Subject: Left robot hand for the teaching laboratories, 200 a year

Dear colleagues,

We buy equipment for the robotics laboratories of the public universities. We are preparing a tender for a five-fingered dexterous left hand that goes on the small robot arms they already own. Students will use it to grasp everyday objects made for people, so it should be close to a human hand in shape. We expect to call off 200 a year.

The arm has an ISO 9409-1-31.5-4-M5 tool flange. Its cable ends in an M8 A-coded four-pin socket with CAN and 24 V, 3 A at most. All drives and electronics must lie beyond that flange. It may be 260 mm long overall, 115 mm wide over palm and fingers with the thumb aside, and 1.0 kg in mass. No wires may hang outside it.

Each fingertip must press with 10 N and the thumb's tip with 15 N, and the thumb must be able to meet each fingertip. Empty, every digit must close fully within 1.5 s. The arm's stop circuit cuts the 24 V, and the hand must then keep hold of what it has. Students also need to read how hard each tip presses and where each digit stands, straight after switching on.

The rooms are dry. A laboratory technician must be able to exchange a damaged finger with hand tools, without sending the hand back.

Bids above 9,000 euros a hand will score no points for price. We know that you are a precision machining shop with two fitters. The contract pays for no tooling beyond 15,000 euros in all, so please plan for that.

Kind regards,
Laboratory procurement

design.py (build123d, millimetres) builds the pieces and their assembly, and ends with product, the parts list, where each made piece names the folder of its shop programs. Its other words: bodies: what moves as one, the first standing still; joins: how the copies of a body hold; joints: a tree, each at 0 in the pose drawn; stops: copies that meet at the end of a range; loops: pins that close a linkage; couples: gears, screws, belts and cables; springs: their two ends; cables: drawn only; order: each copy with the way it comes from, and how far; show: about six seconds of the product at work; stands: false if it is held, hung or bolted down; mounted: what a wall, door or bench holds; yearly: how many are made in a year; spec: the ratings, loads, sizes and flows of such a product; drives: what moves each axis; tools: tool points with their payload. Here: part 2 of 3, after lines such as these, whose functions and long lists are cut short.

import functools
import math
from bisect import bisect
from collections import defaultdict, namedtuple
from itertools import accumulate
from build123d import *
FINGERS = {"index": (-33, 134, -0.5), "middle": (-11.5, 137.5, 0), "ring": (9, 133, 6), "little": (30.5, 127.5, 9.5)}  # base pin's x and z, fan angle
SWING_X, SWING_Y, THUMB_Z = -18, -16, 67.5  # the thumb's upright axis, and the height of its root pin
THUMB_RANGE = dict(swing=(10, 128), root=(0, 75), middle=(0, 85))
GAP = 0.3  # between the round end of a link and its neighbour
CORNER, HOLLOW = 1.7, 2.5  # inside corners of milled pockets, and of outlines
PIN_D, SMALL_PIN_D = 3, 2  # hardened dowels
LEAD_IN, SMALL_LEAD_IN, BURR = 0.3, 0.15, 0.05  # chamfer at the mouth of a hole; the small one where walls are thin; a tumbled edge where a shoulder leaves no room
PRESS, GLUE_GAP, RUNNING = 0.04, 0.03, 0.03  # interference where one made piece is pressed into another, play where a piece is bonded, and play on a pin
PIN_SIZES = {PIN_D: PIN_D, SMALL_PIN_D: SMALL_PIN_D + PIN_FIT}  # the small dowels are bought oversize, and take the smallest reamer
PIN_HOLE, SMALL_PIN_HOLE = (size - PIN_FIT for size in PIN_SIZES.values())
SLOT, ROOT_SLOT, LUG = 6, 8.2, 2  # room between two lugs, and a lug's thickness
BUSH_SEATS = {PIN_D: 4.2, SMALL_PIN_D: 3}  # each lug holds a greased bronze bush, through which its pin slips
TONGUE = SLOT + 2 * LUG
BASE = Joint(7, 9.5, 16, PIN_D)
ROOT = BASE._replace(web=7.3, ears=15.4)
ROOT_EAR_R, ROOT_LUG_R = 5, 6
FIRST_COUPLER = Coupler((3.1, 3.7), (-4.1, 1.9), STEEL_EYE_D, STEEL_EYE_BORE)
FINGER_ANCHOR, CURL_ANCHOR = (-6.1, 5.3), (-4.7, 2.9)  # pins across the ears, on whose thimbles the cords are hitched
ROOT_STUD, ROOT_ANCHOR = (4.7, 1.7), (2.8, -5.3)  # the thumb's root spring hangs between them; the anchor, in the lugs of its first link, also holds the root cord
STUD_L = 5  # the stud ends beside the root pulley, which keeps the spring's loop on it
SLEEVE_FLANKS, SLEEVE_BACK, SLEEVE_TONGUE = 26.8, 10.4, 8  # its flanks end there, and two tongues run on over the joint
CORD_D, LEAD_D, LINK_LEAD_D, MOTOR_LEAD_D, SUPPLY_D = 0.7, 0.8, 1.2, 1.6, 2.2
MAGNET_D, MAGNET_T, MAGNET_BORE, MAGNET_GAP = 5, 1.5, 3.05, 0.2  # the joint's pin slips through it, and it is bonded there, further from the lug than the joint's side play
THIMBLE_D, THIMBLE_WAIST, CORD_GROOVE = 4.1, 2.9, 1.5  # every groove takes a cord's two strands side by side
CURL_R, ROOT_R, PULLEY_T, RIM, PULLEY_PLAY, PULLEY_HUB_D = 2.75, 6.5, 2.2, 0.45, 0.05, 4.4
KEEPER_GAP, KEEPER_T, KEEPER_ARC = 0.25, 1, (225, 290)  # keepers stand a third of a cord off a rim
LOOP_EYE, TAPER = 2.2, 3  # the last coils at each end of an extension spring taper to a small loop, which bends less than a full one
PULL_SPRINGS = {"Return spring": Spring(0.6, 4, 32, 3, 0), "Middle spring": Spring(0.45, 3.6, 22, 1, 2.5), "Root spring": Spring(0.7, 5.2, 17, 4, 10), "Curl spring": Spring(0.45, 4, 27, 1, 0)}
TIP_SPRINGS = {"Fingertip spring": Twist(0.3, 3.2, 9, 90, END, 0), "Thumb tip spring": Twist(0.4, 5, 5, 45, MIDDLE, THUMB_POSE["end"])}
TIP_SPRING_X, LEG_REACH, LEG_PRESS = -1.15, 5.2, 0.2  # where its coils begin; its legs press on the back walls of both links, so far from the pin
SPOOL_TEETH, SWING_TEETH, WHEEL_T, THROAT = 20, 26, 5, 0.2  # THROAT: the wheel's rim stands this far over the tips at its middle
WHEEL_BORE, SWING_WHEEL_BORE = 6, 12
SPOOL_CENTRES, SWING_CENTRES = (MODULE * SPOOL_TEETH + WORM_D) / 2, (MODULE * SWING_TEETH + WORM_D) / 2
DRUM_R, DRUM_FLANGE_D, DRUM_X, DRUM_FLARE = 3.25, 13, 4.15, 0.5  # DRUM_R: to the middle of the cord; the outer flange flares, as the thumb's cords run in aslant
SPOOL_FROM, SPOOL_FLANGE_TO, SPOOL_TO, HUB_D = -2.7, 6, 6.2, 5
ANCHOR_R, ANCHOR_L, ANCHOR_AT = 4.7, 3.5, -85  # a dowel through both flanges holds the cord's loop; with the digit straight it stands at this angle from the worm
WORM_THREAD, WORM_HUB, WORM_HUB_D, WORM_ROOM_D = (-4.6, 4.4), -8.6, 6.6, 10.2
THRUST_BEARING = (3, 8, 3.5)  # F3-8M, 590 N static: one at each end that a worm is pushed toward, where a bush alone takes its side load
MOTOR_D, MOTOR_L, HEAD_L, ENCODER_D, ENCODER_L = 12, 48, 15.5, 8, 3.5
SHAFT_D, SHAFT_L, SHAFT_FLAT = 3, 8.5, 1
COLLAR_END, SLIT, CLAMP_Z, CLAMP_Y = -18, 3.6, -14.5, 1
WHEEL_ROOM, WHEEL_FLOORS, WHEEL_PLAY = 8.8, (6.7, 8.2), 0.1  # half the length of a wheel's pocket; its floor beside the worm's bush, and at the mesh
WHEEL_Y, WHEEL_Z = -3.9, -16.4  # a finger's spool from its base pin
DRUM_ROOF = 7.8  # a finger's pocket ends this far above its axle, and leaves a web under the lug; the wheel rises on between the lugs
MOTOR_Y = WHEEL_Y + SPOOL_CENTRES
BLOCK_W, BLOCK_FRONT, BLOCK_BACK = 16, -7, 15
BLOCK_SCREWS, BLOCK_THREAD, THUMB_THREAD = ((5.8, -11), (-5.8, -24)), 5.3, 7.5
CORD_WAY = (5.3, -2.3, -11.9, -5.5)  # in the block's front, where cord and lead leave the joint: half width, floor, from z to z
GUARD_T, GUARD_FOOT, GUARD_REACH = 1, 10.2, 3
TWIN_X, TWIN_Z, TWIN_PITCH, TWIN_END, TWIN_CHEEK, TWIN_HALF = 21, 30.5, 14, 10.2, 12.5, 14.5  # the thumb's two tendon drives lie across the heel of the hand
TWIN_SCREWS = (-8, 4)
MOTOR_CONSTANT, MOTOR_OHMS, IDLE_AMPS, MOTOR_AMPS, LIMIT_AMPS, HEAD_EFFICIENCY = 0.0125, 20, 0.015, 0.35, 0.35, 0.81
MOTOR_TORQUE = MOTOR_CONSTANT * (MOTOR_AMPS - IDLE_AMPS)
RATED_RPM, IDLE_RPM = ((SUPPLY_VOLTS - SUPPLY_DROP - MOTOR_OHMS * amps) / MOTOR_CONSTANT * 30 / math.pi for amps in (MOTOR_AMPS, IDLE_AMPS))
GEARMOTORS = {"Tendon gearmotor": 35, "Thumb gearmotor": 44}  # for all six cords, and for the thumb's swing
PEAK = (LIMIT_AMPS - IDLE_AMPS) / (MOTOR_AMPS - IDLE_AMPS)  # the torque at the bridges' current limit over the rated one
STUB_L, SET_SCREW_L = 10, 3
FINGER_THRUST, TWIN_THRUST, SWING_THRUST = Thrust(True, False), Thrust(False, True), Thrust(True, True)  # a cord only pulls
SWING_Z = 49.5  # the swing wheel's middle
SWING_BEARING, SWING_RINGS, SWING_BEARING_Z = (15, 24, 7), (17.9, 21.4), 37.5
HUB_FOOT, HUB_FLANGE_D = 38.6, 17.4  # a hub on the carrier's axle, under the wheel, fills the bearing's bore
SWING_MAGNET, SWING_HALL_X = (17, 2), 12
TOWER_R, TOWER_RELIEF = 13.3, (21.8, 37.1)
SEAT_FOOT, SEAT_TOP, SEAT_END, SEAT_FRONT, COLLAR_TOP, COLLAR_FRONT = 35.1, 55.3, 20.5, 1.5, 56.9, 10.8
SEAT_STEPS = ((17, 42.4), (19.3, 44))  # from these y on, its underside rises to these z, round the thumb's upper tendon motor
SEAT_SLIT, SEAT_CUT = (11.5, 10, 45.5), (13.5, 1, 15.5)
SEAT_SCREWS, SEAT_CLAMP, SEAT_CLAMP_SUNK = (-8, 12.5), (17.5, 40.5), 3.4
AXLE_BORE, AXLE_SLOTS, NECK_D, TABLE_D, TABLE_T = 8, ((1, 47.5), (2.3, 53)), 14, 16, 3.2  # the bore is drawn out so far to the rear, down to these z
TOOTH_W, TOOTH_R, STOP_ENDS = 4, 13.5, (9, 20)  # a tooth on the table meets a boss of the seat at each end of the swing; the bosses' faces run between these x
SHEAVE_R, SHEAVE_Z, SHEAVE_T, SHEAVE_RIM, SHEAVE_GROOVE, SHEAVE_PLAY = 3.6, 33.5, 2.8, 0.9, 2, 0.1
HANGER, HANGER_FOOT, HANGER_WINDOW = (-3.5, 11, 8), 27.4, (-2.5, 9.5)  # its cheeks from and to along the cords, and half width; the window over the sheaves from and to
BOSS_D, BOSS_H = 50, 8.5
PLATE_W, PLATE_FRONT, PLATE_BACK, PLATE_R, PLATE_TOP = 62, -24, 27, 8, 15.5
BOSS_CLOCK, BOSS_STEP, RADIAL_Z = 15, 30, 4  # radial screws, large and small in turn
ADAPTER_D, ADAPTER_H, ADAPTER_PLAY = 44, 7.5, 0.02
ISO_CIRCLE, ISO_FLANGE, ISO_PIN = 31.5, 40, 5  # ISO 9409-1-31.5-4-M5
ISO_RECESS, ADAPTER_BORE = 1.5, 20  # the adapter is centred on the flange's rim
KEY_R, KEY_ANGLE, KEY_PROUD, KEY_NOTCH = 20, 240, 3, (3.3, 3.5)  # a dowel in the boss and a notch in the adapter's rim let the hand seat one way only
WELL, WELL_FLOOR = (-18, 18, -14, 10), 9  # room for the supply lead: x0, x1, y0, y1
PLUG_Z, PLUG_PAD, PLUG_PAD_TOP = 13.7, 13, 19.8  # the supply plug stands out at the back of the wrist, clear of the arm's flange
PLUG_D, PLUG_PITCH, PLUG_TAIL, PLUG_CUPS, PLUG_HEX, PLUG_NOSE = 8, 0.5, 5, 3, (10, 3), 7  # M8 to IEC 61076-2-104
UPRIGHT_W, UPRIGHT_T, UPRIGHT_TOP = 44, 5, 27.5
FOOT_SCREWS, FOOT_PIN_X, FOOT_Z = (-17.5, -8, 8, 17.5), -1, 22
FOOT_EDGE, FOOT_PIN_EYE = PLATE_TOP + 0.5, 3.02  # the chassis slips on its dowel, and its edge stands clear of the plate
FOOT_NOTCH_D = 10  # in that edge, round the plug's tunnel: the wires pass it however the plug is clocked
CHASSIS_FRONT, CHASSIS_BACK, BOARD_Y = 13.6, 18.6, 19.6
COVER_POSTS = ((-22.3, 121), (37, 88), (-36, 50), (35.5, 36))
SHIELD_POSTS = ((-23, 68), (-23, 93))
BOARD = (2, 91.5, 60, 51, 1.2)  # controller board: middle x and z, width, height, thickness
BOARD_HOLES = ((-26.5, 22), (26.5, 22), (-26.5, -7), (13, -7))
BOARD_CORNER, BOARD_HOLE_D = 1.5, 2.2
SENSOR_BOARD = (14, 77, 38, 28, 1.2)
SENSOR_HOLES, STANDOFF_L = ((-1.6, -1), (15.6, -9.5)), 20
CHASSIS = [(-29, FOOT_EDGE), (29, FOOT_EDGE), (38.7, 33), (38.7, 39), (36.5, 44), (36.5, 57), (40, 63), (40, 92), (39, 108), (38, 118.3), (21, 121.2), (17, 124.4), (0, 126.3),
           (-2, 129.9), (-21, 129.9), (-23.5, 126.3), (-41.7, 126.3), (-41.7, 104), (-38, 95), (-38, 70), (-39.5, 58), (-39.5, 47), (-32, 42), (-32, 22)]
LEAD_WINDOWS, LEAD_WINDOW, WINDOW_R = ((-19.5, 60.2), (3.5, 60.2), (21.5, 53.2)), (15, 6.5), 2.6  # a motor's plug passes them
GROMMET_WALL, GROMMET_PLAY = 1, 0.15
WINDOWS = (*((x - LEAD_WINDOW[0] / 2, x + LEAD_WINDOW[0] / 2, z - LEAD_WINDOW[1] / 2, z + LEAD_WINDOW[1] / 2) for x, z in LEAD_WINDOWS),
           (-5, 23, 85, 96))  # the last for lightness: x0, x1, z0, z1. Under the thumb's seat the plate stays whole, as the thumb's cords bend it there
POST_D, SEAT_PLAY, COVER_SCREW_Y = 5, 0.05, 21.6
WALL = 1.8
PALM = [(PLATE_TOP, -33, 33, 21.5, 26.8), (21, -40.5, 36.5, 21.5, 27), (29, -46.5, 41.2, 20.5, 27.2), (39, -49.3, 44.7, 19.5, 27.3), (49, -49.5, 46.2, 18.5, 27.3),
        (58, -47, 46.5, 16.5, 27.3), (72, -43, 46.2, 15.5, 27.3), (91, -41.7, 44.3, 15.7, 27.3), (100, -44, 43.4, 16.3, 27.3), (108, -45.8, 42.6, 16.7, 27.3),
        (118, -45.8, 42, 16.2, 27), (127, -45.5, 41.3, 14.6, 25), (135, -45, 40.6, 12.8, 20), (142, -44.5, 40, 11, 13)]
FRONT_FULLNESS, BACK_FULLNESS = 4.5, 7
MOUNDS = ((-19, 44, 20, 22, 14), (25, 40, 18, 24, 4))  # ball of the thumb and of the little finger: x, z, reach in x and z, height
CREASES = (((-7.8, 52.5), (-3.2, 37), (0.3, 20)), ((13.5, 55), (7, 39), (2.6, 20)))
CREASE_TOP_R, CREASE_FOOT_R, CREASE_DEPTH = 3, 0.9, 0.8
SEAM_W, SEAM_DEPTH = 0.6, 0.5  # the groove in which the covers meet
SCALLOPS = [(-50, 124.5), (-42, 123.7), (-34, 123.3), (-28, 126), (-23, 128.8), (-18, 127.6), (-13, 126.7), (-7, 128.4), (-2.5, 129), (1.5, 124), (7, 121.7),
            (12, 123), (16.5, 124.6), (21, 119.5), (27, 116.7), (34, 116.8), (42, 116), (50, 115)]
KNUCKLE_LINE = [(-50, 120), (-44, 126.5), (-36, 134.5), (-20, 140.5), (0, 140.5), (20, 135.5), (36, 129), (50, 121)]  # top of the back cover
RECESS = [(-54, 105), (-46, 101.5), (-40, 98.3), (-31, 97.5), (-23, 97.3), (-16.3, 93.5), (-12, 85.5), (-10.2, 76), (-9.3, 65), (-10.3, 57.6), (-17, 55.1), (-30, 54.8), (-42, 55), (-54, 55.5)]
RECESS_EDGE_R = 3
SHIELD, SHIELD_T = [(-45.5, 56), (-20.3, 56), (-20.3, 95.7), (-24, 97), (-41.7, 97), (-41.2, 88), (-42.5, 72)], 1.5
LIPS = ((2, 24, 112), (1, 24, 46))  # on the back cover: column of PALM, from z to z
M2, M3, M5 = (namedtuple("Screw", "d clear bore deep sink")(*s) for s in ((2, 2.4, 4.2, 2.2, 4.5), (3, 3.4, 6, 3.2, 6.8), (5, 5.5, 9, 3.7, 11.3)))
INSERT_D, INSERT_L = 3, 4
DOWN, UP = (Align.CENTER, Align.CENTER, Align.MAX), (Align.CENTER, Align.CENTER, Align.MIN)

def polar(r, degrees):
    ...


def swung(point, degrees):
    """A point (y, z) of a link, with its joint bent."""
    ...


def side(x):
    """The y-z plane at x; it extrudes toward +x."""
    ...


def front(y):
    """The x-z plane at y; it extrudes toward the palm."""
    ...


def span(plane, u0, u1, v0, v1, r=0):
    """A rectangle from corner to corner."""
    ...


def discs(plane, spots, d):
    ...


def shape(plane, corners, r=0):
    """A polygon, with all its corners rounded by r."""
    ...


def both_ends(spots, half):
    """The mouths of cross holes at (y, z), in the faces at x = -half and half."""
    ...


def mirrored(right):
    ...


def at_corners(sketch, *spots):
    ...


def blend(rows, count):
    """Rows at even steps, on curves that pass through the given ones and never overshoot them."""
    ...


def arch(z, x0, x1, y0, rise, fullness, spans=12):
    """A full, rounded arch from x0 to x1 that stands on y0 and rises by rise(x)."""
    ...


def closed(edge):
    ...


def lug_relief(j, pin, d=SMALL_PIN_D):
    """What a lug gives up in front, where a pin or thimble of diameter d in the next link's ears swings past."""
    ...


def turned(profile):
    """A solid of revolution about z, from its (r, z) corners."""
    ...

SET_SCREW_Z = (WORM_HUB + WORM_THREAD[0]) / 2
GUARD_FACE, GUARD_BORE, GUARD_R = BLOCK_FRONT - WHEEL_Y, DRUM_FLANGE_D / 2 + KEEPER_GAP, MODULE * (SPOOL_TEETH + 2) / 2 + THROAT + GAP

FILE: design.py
GUARD_X = WHEEL_T / 2 + 0.2


def guard_part(to):
    """A hood over the wheel, and round the drum a shroud that is too close for the cord to climb out; the cord leaves toward +z."""
    far, start = 2 * BLOCK_W, -GUARD_X - 0.2 - GUARD_T
    with BuildPart() as guard:
        extrude(discs(side(start), [(0, 0)], 2 * (GUARD_R + GUARD_T)), amount=to - start)
        extrude(span(side(start), GUARD_FACE - GUARD_T, GUARD_FACE, -GUARD_FOOT, 0), amount=to - start)
        extrude(span(side(start), GUARD_FACE, far, -far, far), amount=far, mode=Mode.SUBTRACT)
        extrude(span(side(GUARD_X), GUARD_FACE, GUARD_REACH, -GUARD_BORE - GUARD_T, 0), amount=SPOOL_TO - GAP - GUARD_X)
        extrude(discs(side(start + GUARD_T), [(0, 0)], 2 * GUARD_R), amount=GUARD_X - start - GUARD_T, mode=Mode.SUBTRACT)
        extrude(discs(side(0), [(0, 0)], 2 * GUARD_BORE), amount=far, mode=Mode.SUBTRACT)
        extrude(span(side(0), 0, far, -GUARD_BORE, far), amount=far, mode=Mode.SUBTRACT)
        extrude(span(side(GUARD_X), -far, far, 0, far), amount=far, mode=Mode.SUBTRACT)
        # a cheek between wheel and cord
        extrude(discs(side(GUARD_X - GUARD_T), [(0, 0)], 2 * (GUARD_R + GUARD_T)) - discs(side(GUARD_X - GUARD_T), [(0, 0)], 2 * GUARD_R) & span(side(GUARD_X - GUARD_T), -far, GUARD_FACE, 0, far), amount=GUARD_T)
    return guard.part


def make_finger_drum_guard():
    """Its hood runs on over the top of the wheel."""
    with BuildPart() as guard:
        add(guard_part(SPOOL_TO))
        with BuildSketch(side(-GUARD_X)):
            SlotCenterPoint((GUARD_R, 0), (0, 0), 2 * (GUARD_R + GUARD_T))
            SlotCenterPoint((GUARD_R, 0), (0, 0), 2 * GUARD_R, mode=Mode.SUBTRACT)
            add(span(Plane.XY, GUARD_FACE, GUARD_REACH, 0, 2 * GUARD_R), mode=Mode.INTERSECT)
        extrude(amount=2 * GUARD_X)
    return guard.part


def make_thumb_drum_guard():
    with BuildPart() as guard:
        add(Pos(-TWIN_PITCH / 2, 0, 0) * guard_part(TWIN_PITCH / 2))
        mirror(about=Plane.YZ)
    return guard.part


# ---------------------------------------------------------------- drive blocks
WORM_ROOM_END, THRUST_SEAT_D, BUSH_RELIEF = WORM_THREAD[1] + GAP, THRUST_BEARING[1] + 0.1, (0.2, 0.7)  # past the bush its seat is reamed and drilled so far


def worm_steps(thrust):
    """Diameter and end of the motor's seat, the worm's room, the thrust bearing's seat, and the bush's seat with its relief."""
    seat, end = BUSH_SEATS[PIN_D], thrust.bush + LUG
    return [(MOTOR_D, thrust.face), (WORM_ROOM_D, WORM_ROOM_END), *[(THRUST_SEAT_D, thrust.bush)] * thrust.outer, (seat, end + BUSH_RELIEF[0] + GAP * thrust.outer), (seat - 0.2, end + BUSH_RELIEF[1] + GAP * thrust.outer)]


def worm_room(thrust, mouth=COLLAR_END):
    steps = worm_steps(thrust)
    starts = [mouth, *(z for _, z in steps)]
    return turned([(0, mouth), *((d / 2, z) for (d, z1), z0 in zip(steps, starts) for z in (z0, z1)), (0, starts[-1])])


def drive_room(thrust, way=1, roof=WHEEL_ROOM):
    """All that one tendon drive takes out of its block; way is the side of its drum, and roof the upper end of its pocket."""
    x0, x1, far = way * (SPOOL_FROM - WHEEL_PLAY), way * (SPOOL_TO + WHEEL_PLAY), 2 * BLOCK_W
    with BuildPart() as room:
        add(Pos(0, SPOOL_CENTRES, 0) * worm_room(thrust))
        for floor, end in zip(WHEEL_FLOORS, (roof, thrust.bush - 0.1)):
            extrude(span(front(floor), x0, x1, -WHEEL_ROOM, end, CORNER), amount=far)
        extrude(span(front(WHEEL_FLOORS[0] + 1), -SLIT / 2, SLIT / 2, COLLAR_END - 1, 0), amount=far)  # the clamp's slit
    return room.part


BLOCK_HOLES = [("the bushes' seats", [(0, 0)], BUSH_SEATS[PIN_D], TONGUE, SMALL_LEAD_IN), ("the hole in the lugs", [FIRST_COUPLER.foot], SMALL_PIN_HOLE, TONGUE, SMALL_LEAD_IN),
               ("the spool's axle hole", [(WHEEL_Y, WHEEL_Z)], PIN_HOLE, BLOCK_W, LEAD_IN)]


def make_knuckle_block():
    """Carries a finger's base joint, and under it the finger's drive."""
    j, foot, far = BASE, WHEEL_Z + COLLAR_END, 2 * BLOCK_W
    with BuildPart() as block:
        with BuildSketch(side(0)) as outline:
            with BuildLine():
                Polyline((-j.r, 0), (BLOCK_FRONT, foot), (BLOCK_BACK, foot), (BLOCK_BACK, -j.floor), (j.back, -j.floor), (j.r, 0))
                ThreePointArc((j.r, 0), (0, j.r), (-j.r, 0))
            make_face()
            fillet(at_corners(outline, (j.back, -j.floor)), HOLLOW)
            add(lug_relief(j, FINGER_ANCHOR, THIMBLE_D), mode=Mode.SUBTRACT)
        extrude(amount=BLOCK_W / 2, both=True)
        for way in (-1, 1):
            extrude(span(side(way * TONGUE / 2), -far, far, -j.floor, far), amount=way * far, mode=Mode.SUBTRACT)
        extrude(span(front(j.floor), -SLOT / 2, SLOT / 2, -j.floor - 0.3, far, CORNER), amount=far, mode=Mode.SUBTRACT)
        extrude(span(front(WHEEL_Y + WHEEL_FLOORS[0]), -SLOT / 2, SLOT / 2, WHEEL_Z + WHEEL_ROOM - 4, far, CORNER), amount=far, mode=Mode.SUBTRACT)
        extrude(span(front(far), -SLOT / 2, SLOT / 2, -j.r / 2, far, CORNER), amount=2 * far, mode=Mode.SUBTRACT)
        half, floor, *ends = CORD_WAY
        extrude(span(front(floor), -half, half, *ends, CORNER), amount=far, mode=Mode.SUBTRACT)
        add(Pos(0, WHEEL_Y, WHEEL_Z) * drive_room(FINGER_THRUST, roof=DRUM_ROOF), mode=Mode.SUBTRACT)
        for _, spots, d, width, lead_in in BLOCK_HOLES:
            with Locations(*both_ends(spots, width / 2)):
                CounterSinkHole(d / 2, d / 2 + lead_in, width / 2, 90)
        clamp = [(WHEEL_Y + CLAMP_Y, WHEEL_Z + CLAMP_Z)]
        for x, d, way in ((0, M2.d, -1), (0, M2.clear, 1), (BLOCK_W / 2 - M2.deep, M2.bore, 1)):
            extrude(discs(side(x), clamp, d), amount=way * far, mode=Mode.SUBTRACT)
        extrude(discs(front(BLOCK_BACK), BLOCK_SCREWS, M2.d), amount=BLOCK_THREAD, mode=Mode.SUBTRACT)
    return block.part


TWIN_FLARE = (6.3, 8.3)  # behind the cheeks, the block widens round the motors


def make_thumb_drive_block():
    """Two drives side by side on one axle, their drums facing each other."""
    face, back, far = BLOCK_FRONT - WHEEL_Y, BLOCK_BACK - WHEEL_Y, 2 * BLOCK_W
    with BuildPart() as block:
        with BuildSketch(Plane.XY.offset(COLLAR_END)) as outline:
            Polygon(*mirrored([(TWIN_CHEEK, face), (TWIN_CHEEK, TWIN_FLARE[0]), (TWIN_HALF, TWIN_FLARE[1]), (TWIN_HALF, back)]), align=None)
            fillet(at_corners(outline, (TWIN_CHEEK, TWIN_FLARE[0]), (-TWIN_CHEEK, TWIN_FLARE[0])), 2 * HOLLOW)
        extrude(amount=TWIN_END - COLLAR_END)
        add([Pos(-way * TWIN_PITCH / 2, 0, 0) * drive_room(TWIN_THRUST, way) for way in (-1, 1)], mode=Mode.SUBTRACT)
        with Locations(*both_ends([(0, 0)], TWIN_CHEEK)):
            CounterSinkHole(PIN_HOLE / 2, PIN_HOLE / 2 + LEAD_IN, TWIN_CHEEK, 90)
        for d, way in ((M2.d, -1), (M2.clear, 1)):
            extrude(discs(side(-TWIN_PITCH / 2), [(CLAMP_Y, CLAMP_Z)], d), amount=way * far, mode=Mode.SUBTRACT)
        extrude(discs(front(back), [(0, z) for z in TWIN_SCREWS], M3.d), amount=THUMB_THREAD, mode=Mode.SUBTRACT)
    return block.part


SWING_WORM_AT = Location(Plane((0, SWING_CENTRES, SWING_Z), x_dir=(0, 0, 1), z_dir=(-1, 0, 0)))  # in the seat
TOWER_TOP, TOWER_BORE, SEAT_BACK, SEAT_FROM = SWING_BEARING_Z + SWING_BEARING[2], SWING_BEARING[1] + GLUE_GAP, BLOCK_BACK - SWING_Y, -TOWER_R
TO_DRUMS = (TWIN_X - SWING_X, WHEEL_Y - SWING_Y)
HANGER_ANGLE = round(math.degrees(math.atan2(*TO_DRUMS[::-1]) - math.asin(DRUM_R / math.hypot(*TO_DRUMS))), 1)
HANGER_AT = Rot(0, 0, HANGER_ANGLE)  # in the seat; its x points along the cords
HANGER_SLOTS = ((SEAT_FOOT, (HANGER[0] - HOLLOW - 1, HANGER[1] + HOLLOW + 1)), (SWING_BEARING_Z, HANGER_WINDOW))  # between the cheeks, and on through the floor
SHEAVE_AT = (SHEAVE_R, SHEAVE_Z)
KEEPER_PIN_AT = tuple(u + v for u, v in zip(SHEAVE_AT, polar(SHEAVE_R + SHEAVE_RIM + KEEPER_GAP + SMALL_PIN_D / 2, 225)))
TOOTH_ANGLE = 90 - sum(THUMB_RANGE["swing"]) / 2  # from straight behind the thumb; at mid swing the tooth stands over the worm


def stop_face(x):
    """On the face that the tooth meets at the end of its swing toward x."""
    angle = math.radians(THUMB_RANGE["swing"][0] + TOOTH_ANGLE)
    return x, (abs(x) * math.sin(angle) - TOOTH_W / 2) / math.cos(angle)


def make_thumb_seat():
    """Stands about the swing axis; holds the carrier's bearing, its stops, the cords' sheaves and the swing drive."""
    far, (ear, _), collar = 2 * BLOCK_W, SEAT_STEPS[0], -SWING_THRUST.face - 1.1
    with BuildPart() as seat:
        with BuildSketch(Plane.XY.offset(SEAT_FOOT)) as plan:
            add(span(Plane.XY, SEAT_FROM, SEAT_END, SEAT_FRONT, SEAT_BACK))
            Circle(TOWER_R)
            fillet([v for v in plan.vertices() if abs(v.Y - SEAT_FRONT) < 0.01 and 0 < v.X < TOWER_R], HOLLOW)
            add(span(Plane.XY, SEAT_FROM, 0, 0, SEAT_FRONT))
        extrude(amount=SEAT_TOP - SEAT_FOOT)
        with BuildSketch(Plane.XY.offset(SEAT_TOP)) as bosses:  # the stops, and the motor's collar
            inner, hollow = STOP_ENDS[0], stop_face(STOP_ENDS[1])
            Polygon((inner, SEAT_FRONT), (SEAT_END, SEAT_FRONT), (SEAT_END, ear + 2), (collar, ear + 2), (collar, COLLAR_FRONT), hollow, stop_face(inner), align=None)
            fillet(at_corners(bosses, hollow), HOLLOW)
            Polygon((SEAT_FROM, SEAT_FRONT), (-inner, SEAT_FRONT), stop_face(-inner), stop_face(SEAT_FROM), align=None)
        extrude(amount=COLLAR_TOP - SEAT_TOP)
        for y, z in SEAT_STEPS:
            extrude(span(Plane.XY.offset(z), -far, far, y, far), amount=-far, mode=Mode.SUBTRACT)
        extrude(span(Plane.XY.offset(TOWER_TOP), -far, far, -far, SEAT_FRONT), amount=far, mode=Mode.SUBTRACT)
        extrude(HANGER_AT * span(Plane.XY.offset(HANGER_FOOT), *HANGER[:2], -HANGER[2], HANGER[2], 1), amount=SEAT_FOOT - HANGER_FOOT)
        half = SHEAVE_T + SHEAVE_PLAY
        for z, ends in HANGER_SLOTS:
            extrude(HANGER_AT * span(Plane.XY.offset(z), *ends, -half, half, HOLLOW), amount=-far, mode=Mode.SUBTRACT)
        for centre, d in ((SHEAVE_AT, PIN_HOLE), (KEEPER_PIN_AT, SMALL_PIN_HOLE)):
            extrude(HANGER_AT * discs(front(0), [centre], d), amount=HANGER[2], both=True, mode=Mode.SUBTRACT)
        for d, z in ((TOWER_BORE, SWING_BEARING_Z), TOWER_RELIEF):
            extrude(discs(Plane.XY.offset(z), [(0, 0)], d), amount=far, mode=Mode.SUBTRACT)
        add(SWING_WORM_AT * worm_room(SWING_THRUST, -SEAT_END), mode=Mode.SUBTRACT)
        x, y, z = SEAT_SLIT
        extrude(span(Plane.XY.offset(z), x, far, y, y + SLIT, CORNER), amount=-far, mode=Mode.SUBTRACT)
        extrude(span(side(SEAT_CUT[0]), -far, SEAT_CUT[2], HANGER_FOOT, THUMB_Z), amount=SEAT_CUT[1], mode=Mode.SUBTRACT)
        for start, d, length in ((y, M2.clear, y), (y, M2.d, y - ear), (SEAT_FRONT + SEAT_CLAMP_SUNK, M2.bore, y)):
            extrude(discs(front(start), [SEAT_CLAMP], d), amount=length, mode=Mode.SUBTRACT)
        extrude(discs(front(SEAT_BACK), [(x, SWING_Z) for x in SEAT_SCREWS], M3.d), amount=THUMB_THREAD, mode=Mode.SUBTRACT)
    return seat.part


AXLE_END, TABLE_TOP, OVER_LUGS = HUB_FOOT - THUMB_Z, -ROOT.back, ROOT_SLOT + 2 * LUG


def carrier_profile():
    """About the swing axis, with the root pin at z = 0, up to the table's top. The wheel's seat is knurled."""
    axle, seat, shoulder, neck = (SWING_WHEEL_BORE - GLUE_GAP) / 2, (SWING_WHEEL_BORE + PRESS) / 2, SWING_Z - WHEEL_T / 2 - THUMB_Z, SWING_Z + WHEEL_T / 2 - THUMB_Z
    return [(0, AXLE_END), (axle - LEAD_IN, AXLE_END), (axle, AXLE_END + LEAD_IN), (axle, shoulder), (seat, shoulder + 0.5), (seat, neck), (NECK_D / 2, neck),
            (NECK_D / 2, TABLE_TOP - TABLE_T), (TOOTH_R, TABLE_TOP - TABLE_T), (TOOTH_R, TABLE_TOP)]


def make_thumb_carrier():
    """The thumb points along its y."""
    far = 2 * TABLE_D
    with BuildPart() as carrier:
        add(turned([*carrier_profile(), (TABLE_D / 2, TABLE_TOP), (TABLE_D / 2, ROOT_LUG_R), (0, ROOT_LUG_R)]))
        with BuildSketch(Plane.XY.offset(TABLE_TOP - TABLE_T), mode=Mode.PRIVATE) as table:
            Circle(TABLE_D / 2)
            Rectangle(TOOTH_W, TOOTH_R + 1, TOOTH_ANGLE, align=(Align.CENTER, Align.MAX))
            fillet([v for v in table.vertices() if math.hypot(v.X, v.Y) < TOOTH_R and v.Y < -1], HOLLOW)
        extrude(discs(Plane.XY.offset(TABLE_TOP - TABLE_T), [(0, 0)], far) - table.sketch, amount=TABLE_T, mode=Mode.SUBTRACT)
        with BuildSketch(side(0)):
            with Locations((0, TABLE_TOP)):
                Rectangle(far, far, align=(Align.CENTER, Align.MIN))
                Rectangle(2 * ROOT_LUG_R, -TABLE_TOP, align=(Align.CENTER, Align.MIN), mode=Mode.SUBTRACT)
            Circle(ROOT_LUG_R, mode=Mode.SUBTRACT)
        extrude(amount=far, both=True, mode=Mode.SUBTRACT)
        for x0, x1 in ((-far, -OVER_LUGS / 2), (-ROOT_SLOT / 2, ROOT_SLOT / 2), (OVER_LUGS / 2, far)):
            extrude(span(Plane.XY.offset(TABLE_TOP), x0, x1, -far, far), amount=far, mode=Mode.SUBTRACT)
        seat = BUSH_SEATS[PIN_D]
        with Locations(*both_ends([(0, 0)], OVER_LUGS / 2)):
            CounterSinkHole(seat / 2, seat / 2 + SMALL_LEAD_IN, ROOT_SLOT / 2, 90)
        with Locations(both_ends([(ROOT_STUD[1], -ROOT_STUD[0])], OVER_LUGS / 2)[1]):
            CounterSinkHole(SMALL_PIN_HOLE / 2, SMALL_PIN_HOLE / 2 + SMALL_LEAD_IN, ROOT_SLOT / 2, 90)
        # the cords run straight from their sheaves to their pulleys, and touch nothing between
        Hole(AXLE_BORE / 2)
        for shift, z in AXLE_SLOTS:
            with BuildSketch(Plane.XY.offset(z - THUMB_Z)):
                SlotCenterPoint((0, -shift / 2), (0, 0), AXLE_BORE)
            extrude(amount=far, mode=Mode.SUBTRACT)
    return carrier.part


def hub_profile():
    """The cords draw the wheel down on its flange, and that on the bearing's inner ring."""
    bore, seat, flange, top = SWING_WHEEL_BORE / 2, (SWING_BEARING[0] - GLUE_GAP) / 2, HUB_FLANGE_D / 2, SWING_Z - WHEEL_T / 2
    return [(bore, HUB_FOOT), (seat - LEAD_IN, HUB_FOOT), (seat, HUB_FOOT + LEAD_IN), (seat, TOWER_TOP), (flange, TOWER_TOP), (flange, top), (bore, top)]


def make_swing_hub():
    return turned(hub_profile())


# ---------------------------------------------------------------- wrist
def finger_frame(name):
    x, z, fan = FINGERS[name]
    return Pos(x, 0, z) * Rot(0, fan, 0)


def thumb_root(swing):
    c, s = polar(1, swing)
    return Location(Plane((SWING_X, SWING_Y, THUMB_Z), x_dir=(-s, c, 0), z_dir=(-c, -s, 0)))


def radial(step):
    """On the wrist boss's skin, z pointing out; step counts holes from the middle one in front."""
    return Rot(0, 0, BOSS_CLOCK + step * BOSS_STEP) * Pos(0, -BOSS_D / 2, RADIAL_Z) * Rot(90, 0, 0)


LARGE_RADIALS, SMALL_RADIALS = [radial(k) for k in (-1, 1, 5, 7)], [radial(k) for k in (-2, 0, 2, 4, 6, 8)]
SINK = 0.2  # countersunk heads lie this far under the surface
KEY_AT = polar(KEY_R, KEY_ANGLE)


def make_wrist_flange():
    with BuildPart() as flange:
        Cylinder(BOSS_D / 2, BOSS_H, align=UP)
        extrude(span(Plane.XY.offset(BOSS_H), -PLATE_W / 2, PLATE_W / 2, PLATE_FRONT, PLATE_BACK, PLATE_R), amount=PLATE_TOP - BOSS_H)
        extrude(span(Plane.XY.offset(PLATE_TOP), -UPRIGHT_W / 2, UPRIGHT_W / 2, CHASSIS_BACK, CHASSIS_BACK + UPRIGHT_T, 1), amount=UPRIGHT_TOP - PLATE_TOP)
        with BuildSketch(Plane.XY.offset(PLATE_TOP)) as pad:
            add(span(Plane.XY, -PLUG_PAD, PLUG_PAD, CHASSIS_BACK, CHASSIS_BACK + UPRIGHT_T))
            add(span(Plane.XY, -PLUG_PAD / 2, PLUG_PAD / 2, CHASSIS_BACK, PLATE_BACK))
            fillet(at_corners(pad, *mirrored([(PLUG_PAD / 2, CHASSIS_BACK + UPRIGHT_T)])), HOLLOW)
        extrude(amount=PLUG_PAD_TOP - PLATE_TOP)
        Cylinder(ADAPTER_D / 2, ADAPTER_H, align=UP, mode=Mode.SUBTRACT)
        extrude(span(Plane.XY.offset(WELL_FLOOR), *WELL, 6), amount=PLATE_TOP - WELL_FLOOR, mode=Mode.SUBTRACT)
        for d, depth in ((PLUG_D, PLUG_TAIL + 1.5), (PLUG_D - PLUG_PITCH, PLATE_BACK)):
            extrude(discs(front(PLATE_BACK), [(0, PLUG_Z)], d), amount=depth, mode=Mode.SUBTRACT)
        with Locations(KEY_AT):
            Hole(PIN_HOLE / 2)
        for xs, d in ((FOOT_SCREWS, M3.d), ([FOOT_PIN_X], PIN_HOLE)):
            extrude(discs(front(PLATE_BACK), [(x, FOOT_Z) for x in xs], d), amount=PLATE_BACK - CHASSIS_FRONT, mode=Mode.SUBTRACT)
        with Locations(*LARGE_RADIALS):
            CounterSinkHole(M3.clear / 2, M3.sink / 2 + SINK, 4, 90)
        with Locations(*SMALL_RADIALS):
            Hole(M2.d / 2, 4)
    return flange.part


ISO_HOLES = [polar(ISO_CIRCLE / 2, BOSS_CLOCK + 90 * k) for k in range(4)]
ISO_PIN_AT = polar(ISO_CIRCLE / 2, BOSS_CLOCK + 45)
ADAPTER_THREAD, ADAPTER_EDGE = 4.5, 0.6


def make_arm_adapter():
    """Bolts to an ISO 9409-1-31.5-4-M5 tool flange."""
    with BuildPart() as adapter:
        Cylinder(ADAPTER_D / 2 - ADAPTER_PLAY, ADAPTER_H, align=UP)
        Cylinder(ADAPTER_BORE / 2, ADAPTER_H, align=UP, mode=Mode.SUBTRACT)
        chamfer(adapter.edges().filter_by(GeomType.CIRCLE), ADAPTER_EDGE)
        add(turned([(0, 0), (ISO_FLANGE / 2 + LEAD_IN, 0), (ISO_FLANGE / 2, LEAD_IN), (ISO_FLANGE / 2, ISO_RECESS), (0, ISO_RECESS)]), mode=Mode.SUBTRACT)
        with Locations(*((x, y, ADAPTER_H) for x, y in ISO_HOLES)):
            CounterBoreHole(M5.clear / 2, M5.bore / 2, M5.deep)
        with Locations(ISO_PIN_AT):
            Hole(ISO_PIN / 2)
        with Locations(*LARGE_RADIALS):
            Hole(M3.d / 2, (BOSS_D - ADAPTER_D) / 2 + ADAPTER_THREAD)
        with BuildSketch(Plane.XY.offset(ADAPTER_H)):
            SlotCenterPoint(polar(ADAPTER_D / 2 + 1, KEY_ANGLE), KEY_AT, KEY_NOTCH[0])
        extrude(amount=-KEY_NOTCH[1], mode=Mode.SUBTRACT)
    return adapter.part


# ---------------------------------------------------------------- covers
def mounds(x, z):
    return sum(height * math.exp(-((x - cx) / dx) ** 2 - ((z - cz) / dz) ** 2) for cx, cz, dx, dz, height in MOUNDS)


@functools.cache
def palm_rows(wall):
    """The palm's rows, moved in by wall. A room runs on past both ends."""
    rows = blend(PALM, 30)
    if not wall:
        return rows
    slope = lambda k, i: (rows[min(k + 1, len(rows) - 1)][i] - rows[max(k - 1, 0)][i]) / (rows[min(k + 1, len(rows) - 1)][0] - rows[max(k - 1, 0)][0])
    inner = [[r[0], *(r[i] + wall * math.hypot(1, slope(k, i)) * (1 if i == 1 else -1) for i in range(1, 5))] for k, r in enumerate(rows)]
    inner[0][0] -= 0.3
    inner[-1][0] += 0.3
    return inner


@functools.cache
def palm_half(way, wall=0.0):
    """The half in front of the seam (-1) or behind it (1); with wall, the room in it."""
    wires = []
    for z, x0, x1, ahead, behind in palm_rows(wall):
        past = 1 if wall else 0
        if way < 0:
            wires.append(closed(arch(z, x0, x1, past, lambda x: -(ahead + past + mounds(x, z)), FRONT_FULLNESS, 24)))
        else:
            wires.append(closed(arch(z, x0, x1, -past, lambda x: behind + past, BACK_FULLNESS, 24)))
    return Solid.make_loft(wires)


def under(line, drop=0):
    """All that lies under a curve across the hand."""
    with BuildSketch(front(40)) as region:
        with BuildLine():
            top = Spline(*((x, z - drop) for x, z in line))
            Polyline(top @ 0, (line[0][0], 0), (line[-1][0], 0), top @ 1)
        make_face()
    return Solid.extrude(region.sketch.face(), (0, -80, 0))


def recess(grow=0.0):
    """The thumb's recess, through the palm cover."""
    curve = Edge.make_spline([Vector(x, 5, z) for x, z in RECESS])
    spots = [curve @ (k / 40) + (curve % (k / 40)).cross(Vector(0, 1, 0)) * grow for k in range(41)]
    return Solid.extrude(Face(closed(Edge.make_spline(spots))), (0, -45, 0))


def crease(line):
    """A slim spindle that sinks into the palm along line; it is widest near its top, and tapers toward the wrist."""
    path, rings = Edge.make_spline([Vector(x, 0, z) for x, z in line]), []
    for k in range(9):
        spot, sunk = path @ (k / 8), (CREASE_DEPTH + 0.4) * math.sin(math.pi * k / 8) ** 0.4 - 0.4
        skin = min(p.Y for p, _ in palm_half(-1).find_intersection_points(Axis(spot, (0, -1, 0))))
        r = CREASE_TOP_R + (CREASE_FOOT_R - CREASE_TOP_R) * k / 8
        rings.append(Wire.make_circle(r, Plane((spot.X, skin - r + sunk, spot.Z), x_dir=(0, -1, 0), z_dir=path % (k / 8))))
    return Solid.make_loft(rings)


def finger_ways(y0, y1, z0, half):
    with BuildPart() as way:
        extrude(span(Plane.XY.offset(z0), -half, half, y0, y1, 1), amount=40)
    return [finger_frame(name) * way.part for name in FINGERS]


def scoop(grow=0.0):
    """Room for the thumb when it is swung right across."""
    with BuildPart() as room:
        extrude(span(Plane.XY, -10 - grow, 10 + grow, -12 - grow, SLEEVE_BACK + 0.8 + grow, 4 + grow), amount=30)
    return thumb_root(THUMB_RANGE["swing"][1]) * room.part


def keeper_room(grow=0.0):
    """Room for the cord keeper behind the thumb's root."""
    r = math.hypot(ROOT_R + RIM + KEEPER_GAP + KEEPER_T, ROOT_SLOT / 2) + GAP + grow
    with BuildPart() as room:
        extrude(span(Plane.XY.offset(THUMB_Z - ROOT_EAR_R - grow), SWING_X - r, SWING_X + r, SWING_Y - r, 15, r - 0.5), amount=2 * (ROOT_LUG_R + grow))
    return room.part


def guard_room():
    """Room for a finger's drum guard."""
    with BuildPart() as room:
        extrude(discs(side(-CORD_WAY[0]), [(WHEEL_Y, WHEEL_Z)], 2 * (GUARD_R + GUARD_T + GAP)), amount=CORD_WAY[0] + SPOOL_TO + GAP)
    return room.part


def posts(spots, y0, y1, d):
    with BuildPart() as part:
        extrude(discs(front(y1), spots, d), amount=y1 - y0)
    return part.part

def make_palm_cover():
    with BuildPart() as cover:
        add(palm_half(-1))
        add(under(SCALLOPS), mode=Mode.INTERSECT)
        add(recess(), mode=Mode.SUBTRACT)
        fillet([e for e in cover.edges(Select.LAST) if e.length > 60 and e.center().Y < -5 and e.center().X < 0 and 60 < e.center().Z < 95], RECESS_EDGE_R)
        add([scoop(), keeper_room()], mode=Mode.SUBTRACT)
        add((palm_half(-1, WALL) & under(SCALLOPS, WALL)) - recess(WALL + 0.3) - scoop(WALL) - keeper_room(WALL / 2) - posts(COVER_POSTS, -40, 5, POST_D), mode=Mode.SUBTRACT)
        add([crease(line) for line in CREASES], mode=Mode.SUBTRACT)
        for ahead, z in ((4.5, 2 * GAP - BASE.floor), (2.2, -16), (0.4, WHEEL_Z + COLLAR_END - GAP)):
            add(finger_ways(BLOCK_FRONT - ahead, 5, z, BLOCK_W / 2 + 0.25), mode=Mode.SUBTRACT)
        add([finger_frame(name) * guard_room() for name in FINGERS], mode=Mode.SUBTRACT)
        # the floor of the recess is open round the thumb's seat and carrier
        over_tooth, r = THUMB_Z + TABLE_TOP + 0.4, SWING_MAGNET[0] / 2 + 0.4
        extrude(span(Plane.XY.offset(SWING_Z), SWING_X + SEAT_FROM - 0.4, SWING_X + SEAT_END + 2, SWING_Y + SEAT_FRONT - 0.4, 5), amount=over_tooth - SWING_Z, mode=Mode.SUBTRACT)
        extrude(span(Plane.XY.offset(SWING_Z), SWING_X - r, SWING_X + r, SWING_Y - r, 15, r - 0.4), amount=over_tooth - SWING_Z, mode=Mode.SUBTRACT)
        add(posts(COVER_POSTS, -1, CHASSIS_FRONT, POST_D))
        add(posts(COVER_POSTS, CHASSIS_FRONT - INSERT_L - 2, CHASSIS_FRONT, INSERT_D), mode=Mode.SUBTRACT)
    return cover.part


def lip(column, z0, z1, outward, y0, y1, inward=-1.5):
    """A strip along the seam; its two edges lie so far out from the inside of the covers' wall."""
    way = 1 if column == 2 else -1
    rows = [r for r in palm_rows(WALL) if z0 < r[0] < z1]
    with BuildPart() as strip:
        with BuildSketch(front(y1)):
            with BuildLine():
                outer, inner = (Spline(*((r[column] + way * shift, r[0]) for r in rows)) for shift in (outward, inward))
                Line(outer @ 0, inner @ 0)
                Line(outer @ 1, inner @ 1)
            make_face()
        extrude(amount=y1 - y0, dir=(0, -1, 0))
    return strip.part


def make_back_cover():
    with BuildPart() as cover:
        add(palm_half(1))
        add(under(KNUCKLE_LINE), mode=Mode.INTERSECT)
        add((palm_half(1, WALL) & under(KNUCKLE_LINE, WALL)) - posts(COVER_POSTS, CHASSIS_BACK, 40, M2.bore + 2), mode=Mode.SUBTRACT)
        add(finger_ways(-5, BASE.back + 0.6, -BASE.floor + 0.5, BLOCK_W / 2 + 0.5), mode=Mode.SUBTRACT)
        half = PLUG_PAD / 2 + HOLLOW + GAP  # a notch over the plug's pad
        extrude(span(front(PLATE_BACK + 5), -half, half, 0, PLUG_PAD_TOP + GAP, 1), amount=PLATE_BACK + 5 - CHASSIS_BACK, mode=Mode.SUBTRACT)
        # shallow reliefs for the thumb's lower drive
        extrude(span(side(TWIN_X), BLOCK_FRONT, BLOCK_BACK + GAP, TWIN_Z - TWIN_HALF - GAP, TWIN_Z, 1) & span(side(TWIN_X), WHEEL_Y + TWIN_FLARE[0], CHASSIS_BACK, 0, TWIN_Z), amount=TWIN_END + GAP, mode=Mode.SUBTRACT)
        extrude(discs(side(0), [(MOTOR_Y, TWIN_Z - TWIN_PITCH / 2)], ENCODER_D + 2 * GAP), amount=TWIN_X + TWIN_THRUST.face - MOTOR_L - GAP, mode=Mode.SUBTRACT)
        add([lip(column, 0, PALM[-1][0], 2 * WALL, -1, SEAM_W, WALL - SEAM_DEPTH) for column in (1, 2)], mode=Mode.SUBTRACT)
        for edge in LIPS:
            add([lip(*edge, 0.7, 0.3, 2.5), lip(*edge, -0.3, -2, 0.3)])
        add([posts(COVER_POSTS, CHASSIS_BACK, 40, M2.clear), posts(COVER_POSTS, COVER_SCREW_Y, 40, M2.bore)], mode=Mode.SUBTRACT)
    return cover.part


def make_recess_shield():
    """The dark wall at the back of the thumb's recess; it hides the index finger's motor."""
    with BuildPart() as shield:
        extrude(shape(front(-0.2), SHIELD, 1), amount=SHIELD_T)
        add(posts(SHIELD_POSTS, -0.2, CHASSIS_FRONT, POST_D))
        add(posts(SHIELD_POSTS, CHASSIS_FRONT - INSERT_L - 2, CHASSIS_FRONT, INSERT_D), mode=Mode.SUBTRACT)
    return shield.part


# ---------------------------------------------------------------- chassis and boards
BOARD_AT = Location(Plane((BOARD[0], BOARD_Y, BOARD[1]), x_dir=(-1, 0, 0), z_dir=(0, 1, 0)))
SENSOR_BOARD_AT = Location(Plane((SENSOR_BOARD[0], CHASSIS_FRONT - STANDOFF_L, SENSOR_BOARD[1]), x_dir=(1, 0, 0), z_dir=(0, -1, 0)))


def seen_from_front(place, *spot):
    point = (place * Pos(*spot)).position
    return point.X, point.Z


FINGER_SCREWS = [seen_from_front(finger_frame(name), x, 0, z) for name in FINGERS for x, z in BLOCK_SCREWS]
THUMB_SCREWS = [(TWIN_X + z, TWIN_Z) for z in TWIN_SCREWS] + [(SWING_X + x, SWING_Z) for x in SEAT_SCREWS]
BOARD_SCREWS = [seen_from_front(BOARD_AT, *spot) for spot in BOARD_HOLES]
FOOT_HOLES = [front(BLOCK_BACK).location * Pos(x, FOOT_Z) for x in FOOT_SCREWS]
# Through these holes in the controller board a key takes out the finger screws that it covers
BOARD_KEYHOLES = [(BOARD[0] - x, z - BOARD[1]) for x, z in FINGER_SCREWS if abs(x - BOARD[0]) < BOARD[2] / 2 and abs(z - BOARD[1]) < BOARD[3] / 2]
STANDOFFS = [seen_from_front(SENSOR_BOARD_AT, *spot) for spot in SENSOR_HOLES]


def make_chassis():
    far, run_out = CHASSIS_BACK - CHASSIS_FRONT + 2, 2 * CORNER
    with BuildPart() as chassis:
        with BuildSketch(front(CHASSIS_BACK)) as outline:
            add(shape(Plane.XY, CHASSIS, 3))
            with Locations((0, PLUG_Z)):
                Circle(FOOT_NOTCH_D / 2, mode=Mode.SUBTRACT)
            fillet(outline.vertices().sort_by_distance((0, PLUG_Z, 0))[:2], 1)
        extrude(amount=CHASSIS_BACK - CHASSIS_FRONT)
        add(posts(BOARD_SCREWS, CHASSIS_BACK, BOARD_Y, POST_D))
        # shallow slots that set the blocks in their places
        half = BLOCK_W / 2 + SEAT_PLAY
        for name in FINGERS:
            extrude(finger_frame(name) * span(front(BLOCK_BACK), -half, half, WHEEL_Z + COLLAR_END - 2.6, 10, 2.5), amount=far, mode=Mode.SUBTRACT)
        extrude(span(front(BLOCK_BACK), TWIN_X + COLLAR_END - SEAT_PLAY, TWIN_X + TWIN_END + SEAT_PLAY, 0, TWIN_Z + TWIN_HALF + 2.6, 2.5), amount=far, mode=Mode.SUBTRACT)
        extrude(span(front(BLOCK_BACK), SWING_X + SEAT_FROM - 2.6, SWING_X + SEAT_END + run_out, SEAT_STEPS[1][1] - SEAT_PLAY, SEAT_TOP + SEAT_PLAY, 2.5), amount=far, mode=Mode.SUBTRACT)
        extrude(span(front(BLOCK_BACK), -PLATE_W, PLATE_W, 0, FOOT_Z + 5.2), amount=far, mode=Mode.SUBTRACT)
        for window in WINDOWS:
            extrude(span(front(BOARD_Y), *window, WINDOW_R), amount=far, mode=Mode.SUBTRACT)
        for spots, d in ((FINGER_SCREWS + [*COVER_POSTS, *SHIELD_POSTS], M2.clear), (THUMB_SCREWS + [(x, FOOT_Z) for x in FOOT_SCREWS], M3.clear), (BOARD_SCREWS + STANDOFFS, M2.d), ([(FOOT_PIN_X, FOOT_Z)], FOOT_PIN_EYE)):
            extrude(discs(front(BOARD_Y), spots, d), amount=far, mode=Mode.SUBTRACT)
        extrude(discs(front(CHASSIS_BACK), FINGER_SCREWS + [*SHIELD_POSTS], M2.bore), amount=M2.deep, mode=Mode.SUBTRACT)
        with Locations(*FOOT_HOLES):
            CounterSinkHole(M3.clear / 2, M3.sink / 2 + SINK, far, 90)
    return chassis.part


def make_grommet():
    """Lines a lead window of the chassis; its flange lies on z = 0."""
    w, h, r = LEAD_WINDOW[0] - 2 * GROMMET_PLAY, LEAD_WINDOW[1] - 2 * GROMMET_PLAY, WINDOW_R - GROMMET_PLAY
    with BuildPart() as grommet:
        for grow, length, mode in ((0, CHASSIS_FRONT - CHASSIS_BACK, Mode.ADD), (GROMMET_WALL, GROMMET_WALL, Mode.ADD), (-GROMMET_WALL, CHASSIS_BACK, Mode.SUBTRACT)):
            with BuildSketch():
                RectangleRounded(w + 2 * grow, h + 2 * grow, r + grow)
            extrude(amount=length, both=mode is Mode.SUBTRACT, mode=mode)
        fillet([e for end in (0, -1) for e in grommet.faces().sort_by(Axis.Z)[end].inner_wires()[0].edges()], 0.6)
    return grommet.part


def board_part(size, holes, keyholes=()):
    with BuildPart() as board:
        with BuildSketch():
            RectangleRounded(size[2], size[3], BOARD_CORNER)
            for centre, d in [(hole, BOARD_HOLE_D) for hole in holes] + [(hole, M2.bore) for hole in keyholes]:
                with Locations(centre):
                    Circle(d / 2, mode=Mode.SUBTRACT)
        extrude(amount=size[4])
    return board.part


def make_controller_board():
    return board_part(BOARD, BOARD_HOLES, BOARD_KEYHOLES)


def make_sensor_board():
    return board_part(SENSOR_BOARD, SENSOR_HOLES)


# ---------------------------------------------------------------- bought parts
def tube(d0, d1, z0, z1):
    return turned([(d0 / 2, z0), (d1 / 2, z0), (d1 / 2, z1), (d0 / 2, z1)])


def swing_ring(outer):
    """A ring of the swing bearing; balls and shields go with the outer one."""
    bore, outside, width = SWING_BEARING
    inner, shoulder = SWING_RINGS
    if not outer:
        return tube(bore, inner, 0, width)
    return turned([(d / 2, z) for d, z in ((shoulder, 0), (outside, 0), (outside, width), (shoulder, width), (shoulder, width - 1), (inner + 0.1, width - 1), (inner + 0.1, 1), (shoulder, 1))])


def extension_spring(piece):
    """Stretched from a pin at z = 0 to the next."""
    s, length = PULL_SPRINGS[piece], SPANS[piece]
    centre = (LOOP_EYE - PIN_SIZES[SMALL_PIN_D]) / 2
    foot, head = centre + LOOP_EYE / 2 + s.shank, length - centre - LOOP_EYE / 2
    cone = (head - foot) * TAPER / (s.coils + 1)
    middle = [(s.loop / 2, foot), (s.mean / 2, foot + cone), (s.mean / 2, head - cone), (s.loop / 2, head)]
    with BuildPart() as spring:
        add(turned([*((r + s.wire / 2, z) for r, z in middle), *((r - s.wire / 2, z) for r, z in middle[::-1])]))
        with Locations((0, 0, foot + s.wire / 2), (0, 0, head - s.wire / 2)):  # the last turn crosses over to the middle
            Box(s.wire, s.loop, s.wire)
        with Locations(*(Pos(0, 0, z) * Rot(0, 90, 0) for z in (centre, length - centre))):
            Torus(s.loop / 2, s.wire / 2 - 0.01)
        if s.shank:
            with Locations((0, 0, centre + s.loop / 2)):
                Cylinder(s.wire / 2 - 0.03, s.shank, align=UP)
    return spring.part


def spring_legs(s):
    """Where each leg of a tip's spring leaves the coils and where it ends, in the frame of the link before the tip."""
    end = (s.joint.floor - s.wire / 2 + LEG_PRESS, LEG_REACH)
    root = polar(s.mean / 2, math.degrees(math.atan2(end[1], end[0]) - math.acos(s.mean / 2 / math.hypot(*end))))
    return ([Vector(TIP_SPRING_X + s.wire / 2, y, -z) for y, z in (root, end)], [Vector(TIP_SPRING_X + (s.turns + 0.5) * s.wire, *swung(at, s.bend)) for at in (root, end)])


def torsion_spring(piece):
    s = TIP_SPRINGS[piece]
    with BuildPart() as spring:
        add(Plane.YZ.location * tube(s.outer - 2 * s.wire, s.outer, TIP_SPRING_X, TIP_SPRING_X + (s.turns + 1) * s.wire))
        for root, end in spring_legs(s):
            with Locations(Plane(root, z_dir=end - root)):
                Cylinder(s.wire / 2 - 0.01, (end - root).length, align=UP)
    return spring.part


def make_ring_magnet():
    with BuildPart() as magnet:
        add(tube(MAGNET_BORE, MAGNET_D, 0, MAGNET_T))
        chamfer(magnet.edges().filter_by(GeomType.CIRCLE).group_by(SortBy.RADIUS)[0], SMALL_LEAD_IN)
    return magnet.part


def thrust_washer(turning):
    """The shaft washer with its balls and cage, or the housing washer."""
    bore, outside, width = THRUST_BEARING
    return tube(bore, outside - 0.2, 1, width) if turning else tube(bore + 0.2, outside, 0, 1)


def dowel(d, length):
    r = PIN_SIZES.get(d, d) / 2
    return turned([(0, 0), (r - 0.25, 0), (r, 0.3), (r, length - 0.3), (r - 0.25, length), (0, length)])


def screw(d, length, head, high, key, profile=None):
    with BuildPart() as part:
        add(turned(profile or [(0, -length), (d / 2, -length), (d / 2, 0), (head / 2, 0), (head / 2, high - 0.2), (head / 2 - 0.2, high), (0, high)]))
        with BuildSketch(Plane.XY.offset(high)):
            RegularPolygon(key / 2, 6, major_radius=False)
        extrude(amount=-0.5 * d, mode=Mode.SUBTRACT)
    return part.part


def cap_screw(d, length):
    return screw(d, length, *{2: (3.8, 2, 1.5), 3: (5.5, 3, 2.5)}[d])


def countersunk_screw(length):
    return screw(3, length, 0, 0, 2, [(0, -length), (1.5, -length), (1.5, -1.86), (3.36, 0), (0, 0)])


def set_screw(length):
    return screw(2, length, 0, 0, 0.9, [(0, -length), (0.75, -length), (1, 0.25 - length), (1, 0), (0, 0)])


def make_motor():
    """Planetary head, coreless motor and encoder; its front face is z = 0."""
    r, can = MOTOR_D / 2, ENCODER_L - MOTOR_L
    return turned([(SHAFT_D / 2 + 0.03, 0), (r - 0.3, 0), (r, -0.3), (r, 0.5 - HEAD_L), (r - 0.2, 0.5 - HEAD_L), (r - 0.2, -HEAD_L), (r, -HEAD_L), (r, can + 0.3), (r - 0.3, can),
                   (ENCODER_D / 2, can), (ENCODER_D / 2, -MOTOR_L), (0, -MOTOR_L), (0, -6.1), (SHAFT_D / 2 + 0.03, -6.1)])


def make_motor_shaft():
    with BuildPart() as shaft:
        add(Pos(0, 0, -6) * dowel(SHAFT_D - 0.02, SHAFT_L + 6))
        extrude(span(side(SHAFT_FLAT), -SHAFT_D, SHAFT_D, 1, SHAFT_L + 1), amount=SHAFT_D, mode=Mode.SUBTRACT)
    return shaft.part


def slab(size):
    with BuildPart() as part:
        Box(*size)
    return part.part


def make_standoff():
    with BuildPart() as standoff:
        with BuildSketch():
            RegularPolygon(2, 6, major_radius=False)
        extrude(amount=STANDOFF_L)
        Cylinder(M2.d / 2, 3, align=DOWN)
        with Locations((0, 0, STANDOFF_L)):
            Hole(M2.d / 2, 6)
    return standoff.part


PLUG_PINS, PLUG_BORE, PLUG_PIN_D = mirrored([(1.7, -0.5), (1.08, 1.45)]), 5.6, 1  # coding A


def make_plug_shell():
    """Its tail screws into the wall at z = 0, and the cable's socket onto its nose."""
    flats, high = PLUG_HEX
    with BuildPart() as shell:
        add(tube(PLUG_BORE, PLUG_D, -PLUG_TAIL, high + PLUG_NOSE))
        with BuildSketch():
            RegularPolygon(flats / 2, 6, major_radius=False)
            Circle(PLUG_BORE / 2, mode=Mode.SUBTRACT)
        extrude(amount=high)
    return shell.part


def make_plug_insert():
    with BuildPart() as insert:
        with BuildSketch(Plane.XY.offset(-PLUG_TAIL)):
            Circle((PLUG_BORE - GLUE_GAP) / 2)
            with Locations(*PLUG_PINS):
                Circle((PLUG_PIN_D + GLUE_GAP) / 2, mode=Mode.SUBTRACT)
        extrude(amount=PLUG_TAIL + PLUG_HEX[1])
    return insert.part


def make_plug_contacts():
    with BuildPart() as contacts:
        extrude(discs(Plane.XY.offset(-PLUG_TAIL - PLUG_CUPS), PLUG_PINS, PLUG_PIN_D), amount=PLUG_CUPS + PLUG_TAIL + PLUG_HEX[1] + PLUG_NOSE - 1.5)
    return contacts.part


# ---------------------------------------------------------------- layout: where each copy stands, what holds it, and how it goes in
HAND = Location()
X, Y, Z = Vector(1, 0, 0), Vector(0, 1, 0), Vector(0, 0, 1)
PLACES, BODY, SPANS = defaultdict(list), {}, {}
JOINS, JOINTS, LOOPS, STOPS, COUPLES, SPRINGS, DRIVES, TOOLS, CABLES, GROUPS = ([] for _ in range(10))
DOWELS = [(PIN_D, length) for length in (8, STUB_L, 14, 16, 24)] + [(SMALL_PIN_D, length) for length in (ANCHOR_L, STUD_L, 10, 12, 14, 16)]


def spot(frame, at=(0, 0, 0)):
    return [round(v, 4) for v in (frame * Pos(at)).position]


def heading(frame, way):
    return [round(v, 6) for v in ((frame * Pos(way)).position - frame.position).normalized()]


def across(frame, x, y=0, z=0):
    """The place of a round piece that lies along the frame's x."""
    return frame * Pos(x, y, z) * Plane.YZ.location


def from_behind(x, y, z):
    return Pos(x, y, z) * Rot(-90, 0, 0)


def put(piece, place, body="palm"):
    PLACES[piece].append(place)
    copy = f"{piece}-{len(PLACES[piece])}"
    BODY[copy] = body
    return copy


def fix(piece, place, to, how):
    copy = put(piece, place, BODY[to])
    JOINS.append([copy, to, how])
    return copy


def pin(d, length, place, to):
    """A dowel, pressed in; it begins at its place."""
    return fix(f"Pin {d}x{length}", place, to, "press")


def step(copies, frame, way, travel=45, **more):
    return {"put": [copies] if isinstance(copies, str) else copies, "from": heading(frame, way), "travel": travel, **more}


def cross_pin(d, length, frame, at, to):
    """A dowel across a link at (y, z), and the step that presses it in from the left."""
    return step(pin(d, length, across(frame, -length / 2, *at), to), frame, -X, length + 10)


def group(name, first, steps):
    GROUPS.append({"group": name, "steps": [{"put": [first] if isinstance(first, str) else first}, *steps]})
    return f"@{name}"


def hinge(name, on, moves, frame, axis=X, **more):
    JOINTS.append({"name": name, "type": "hinge", "on": BODY[on], "moves": BODY[moves], "at": spot(frame), "axis": heading(frame, axis), **more})


def via(copy, frame, at, way):
    return [BODY[copy], spot(frame, at), heading(frame, way)]


def laid(first_way, spots, last_way):
    """A lead that lies in the palm."""
    runs = [(Vector(b) - Vector(a)).normalized() for a, b in zip(spots, spots[1:])]
    ways = [first_way, *(a + b for a, b in zip(runs, runs[1:])), last_way]
    return [["palm", spot(HAND, at), heading(HAND, way)] for at, way in zip(spots, ways)]


def lead(d, through):
    CABLES.append({"d": d, "finish": "black rubber", "through": through})


def cord(through):
    CABLES.append({"d": CORD_D, "finish": "white nylon", "through": through})


def wrapped(copy, frame, r, *angles):
    """A cord round the frame's x, through these angles from its y."""
    way = math.copysign(90, angles[-1] - angles[0])
    return [via(copy, frame, (0, *polar(r, angle)), (0, *polar(1, angle + way))) for angle in angles]


def taut(*wraps):
    """A cord's wraps, each joined to the next by a straight run."""
    for before, after in zip(wraps, wraps[1:]):
        before[-1][2] = after[0][2] = heading(HAND, Vector(after[0][1]) - Vector(before[-1][1]))
    return [point for wrap in wraps for point in wrap]


def hitched(copy, start, place, d):
    """A cord's end, which comes from start and is hitched round the pin or thimble of diameter d at place."""
    run = (place.position - Vector(start[1])).normalized()
    return [via(copy, HAND, place.position - run * (d + CORD_D) / 2, run)]


def pull(start, anchor, bend):
    """A cord from start to the anchor in a link's ears, both (y, z) from the joint: its lever with the joint straight, and what it gives in for a radian of the bend."""
    lever = abs(start[0] * anchor[1] - start[1] * anchor[0]) / math.dist(start, anchor)
    return lever, (math.dist(start, anchor) - math.dist(start, swung(anchor, bend))) / math.radians(bend)


# ---- drives
def worm_drive(name, frame, block, motor, thrust):
    """Gearmotor and worm along the frame's z. Gives the worm, the motor's two parts, the steps that fit its far bearings, and the unit that goes in."""
    worm, face = put("Worm", frame, f"{name} worm"), frame * Pos(0, 0, thrust.face)
    parts = [fix(motor, face, block, "clamp"), put(f"{motor} shaft", face, BODY[worm])]
    washers = lambda place: [put("Thrust bearing housing washer", place, BODY[block]), put("Thrust bearing shaft washer", place, BODY[worm])]
    stub = fix(f"Pin {PIN_D}x{STUB_L}", frame * Pos(0, 0, thrust.bush + LUG + WHEEL_PLAY - STUB_L), worm, "glue")  # its journal, set in retaining compound
    set_screw = put("Set screw, thread lock", across(frame, SHAFT_FLAT + SET_SCREW_L, 0, SET_SCREW_Z), BODY[worm])
    hinge(f"{name} worm", block, worm, frame, Z)
    far = [step(fix("Bush", frame * Pos(0, 0, thrust.bush), block, "press"), frame, -Z)]
    if thrust.outer:
        far.append(step(washers(frame * Pos(0, 0, thrust.bush) * Rot(180, 0, 0)), frame, -Z))
    near = [step(washers(face), frame, Z, 12)] if thrust.inner else []
    return worm, parts, far, group(f"{name} motor", parts, [*near, step(group(f"{name} worm", worm, [step(stub, frame, Z, 12)]), frame, Z, 15), step(set_screw, frame, X, 10)])


def drive_entry(joint, parts, gain, turns, **more):
    """gain: the joint's torque over the gearhead's; turns: of the gearhead's shaft for one of the joint. The speed is that at rated torque."""
    ratio = GEARMOTORS[parts[0].rsplit("-", 1)[0]]
    torque = MOTOR_TORQUE * ratio * HEAD_EFFICIENCY * gain
    DRIVES.append({"joint": joint, "by": parts, "rated": round(torque, 2), "peak": round(PEAK * torque, 2), "speed": round(6 * RATED_RPM / ratio / turns), **more})
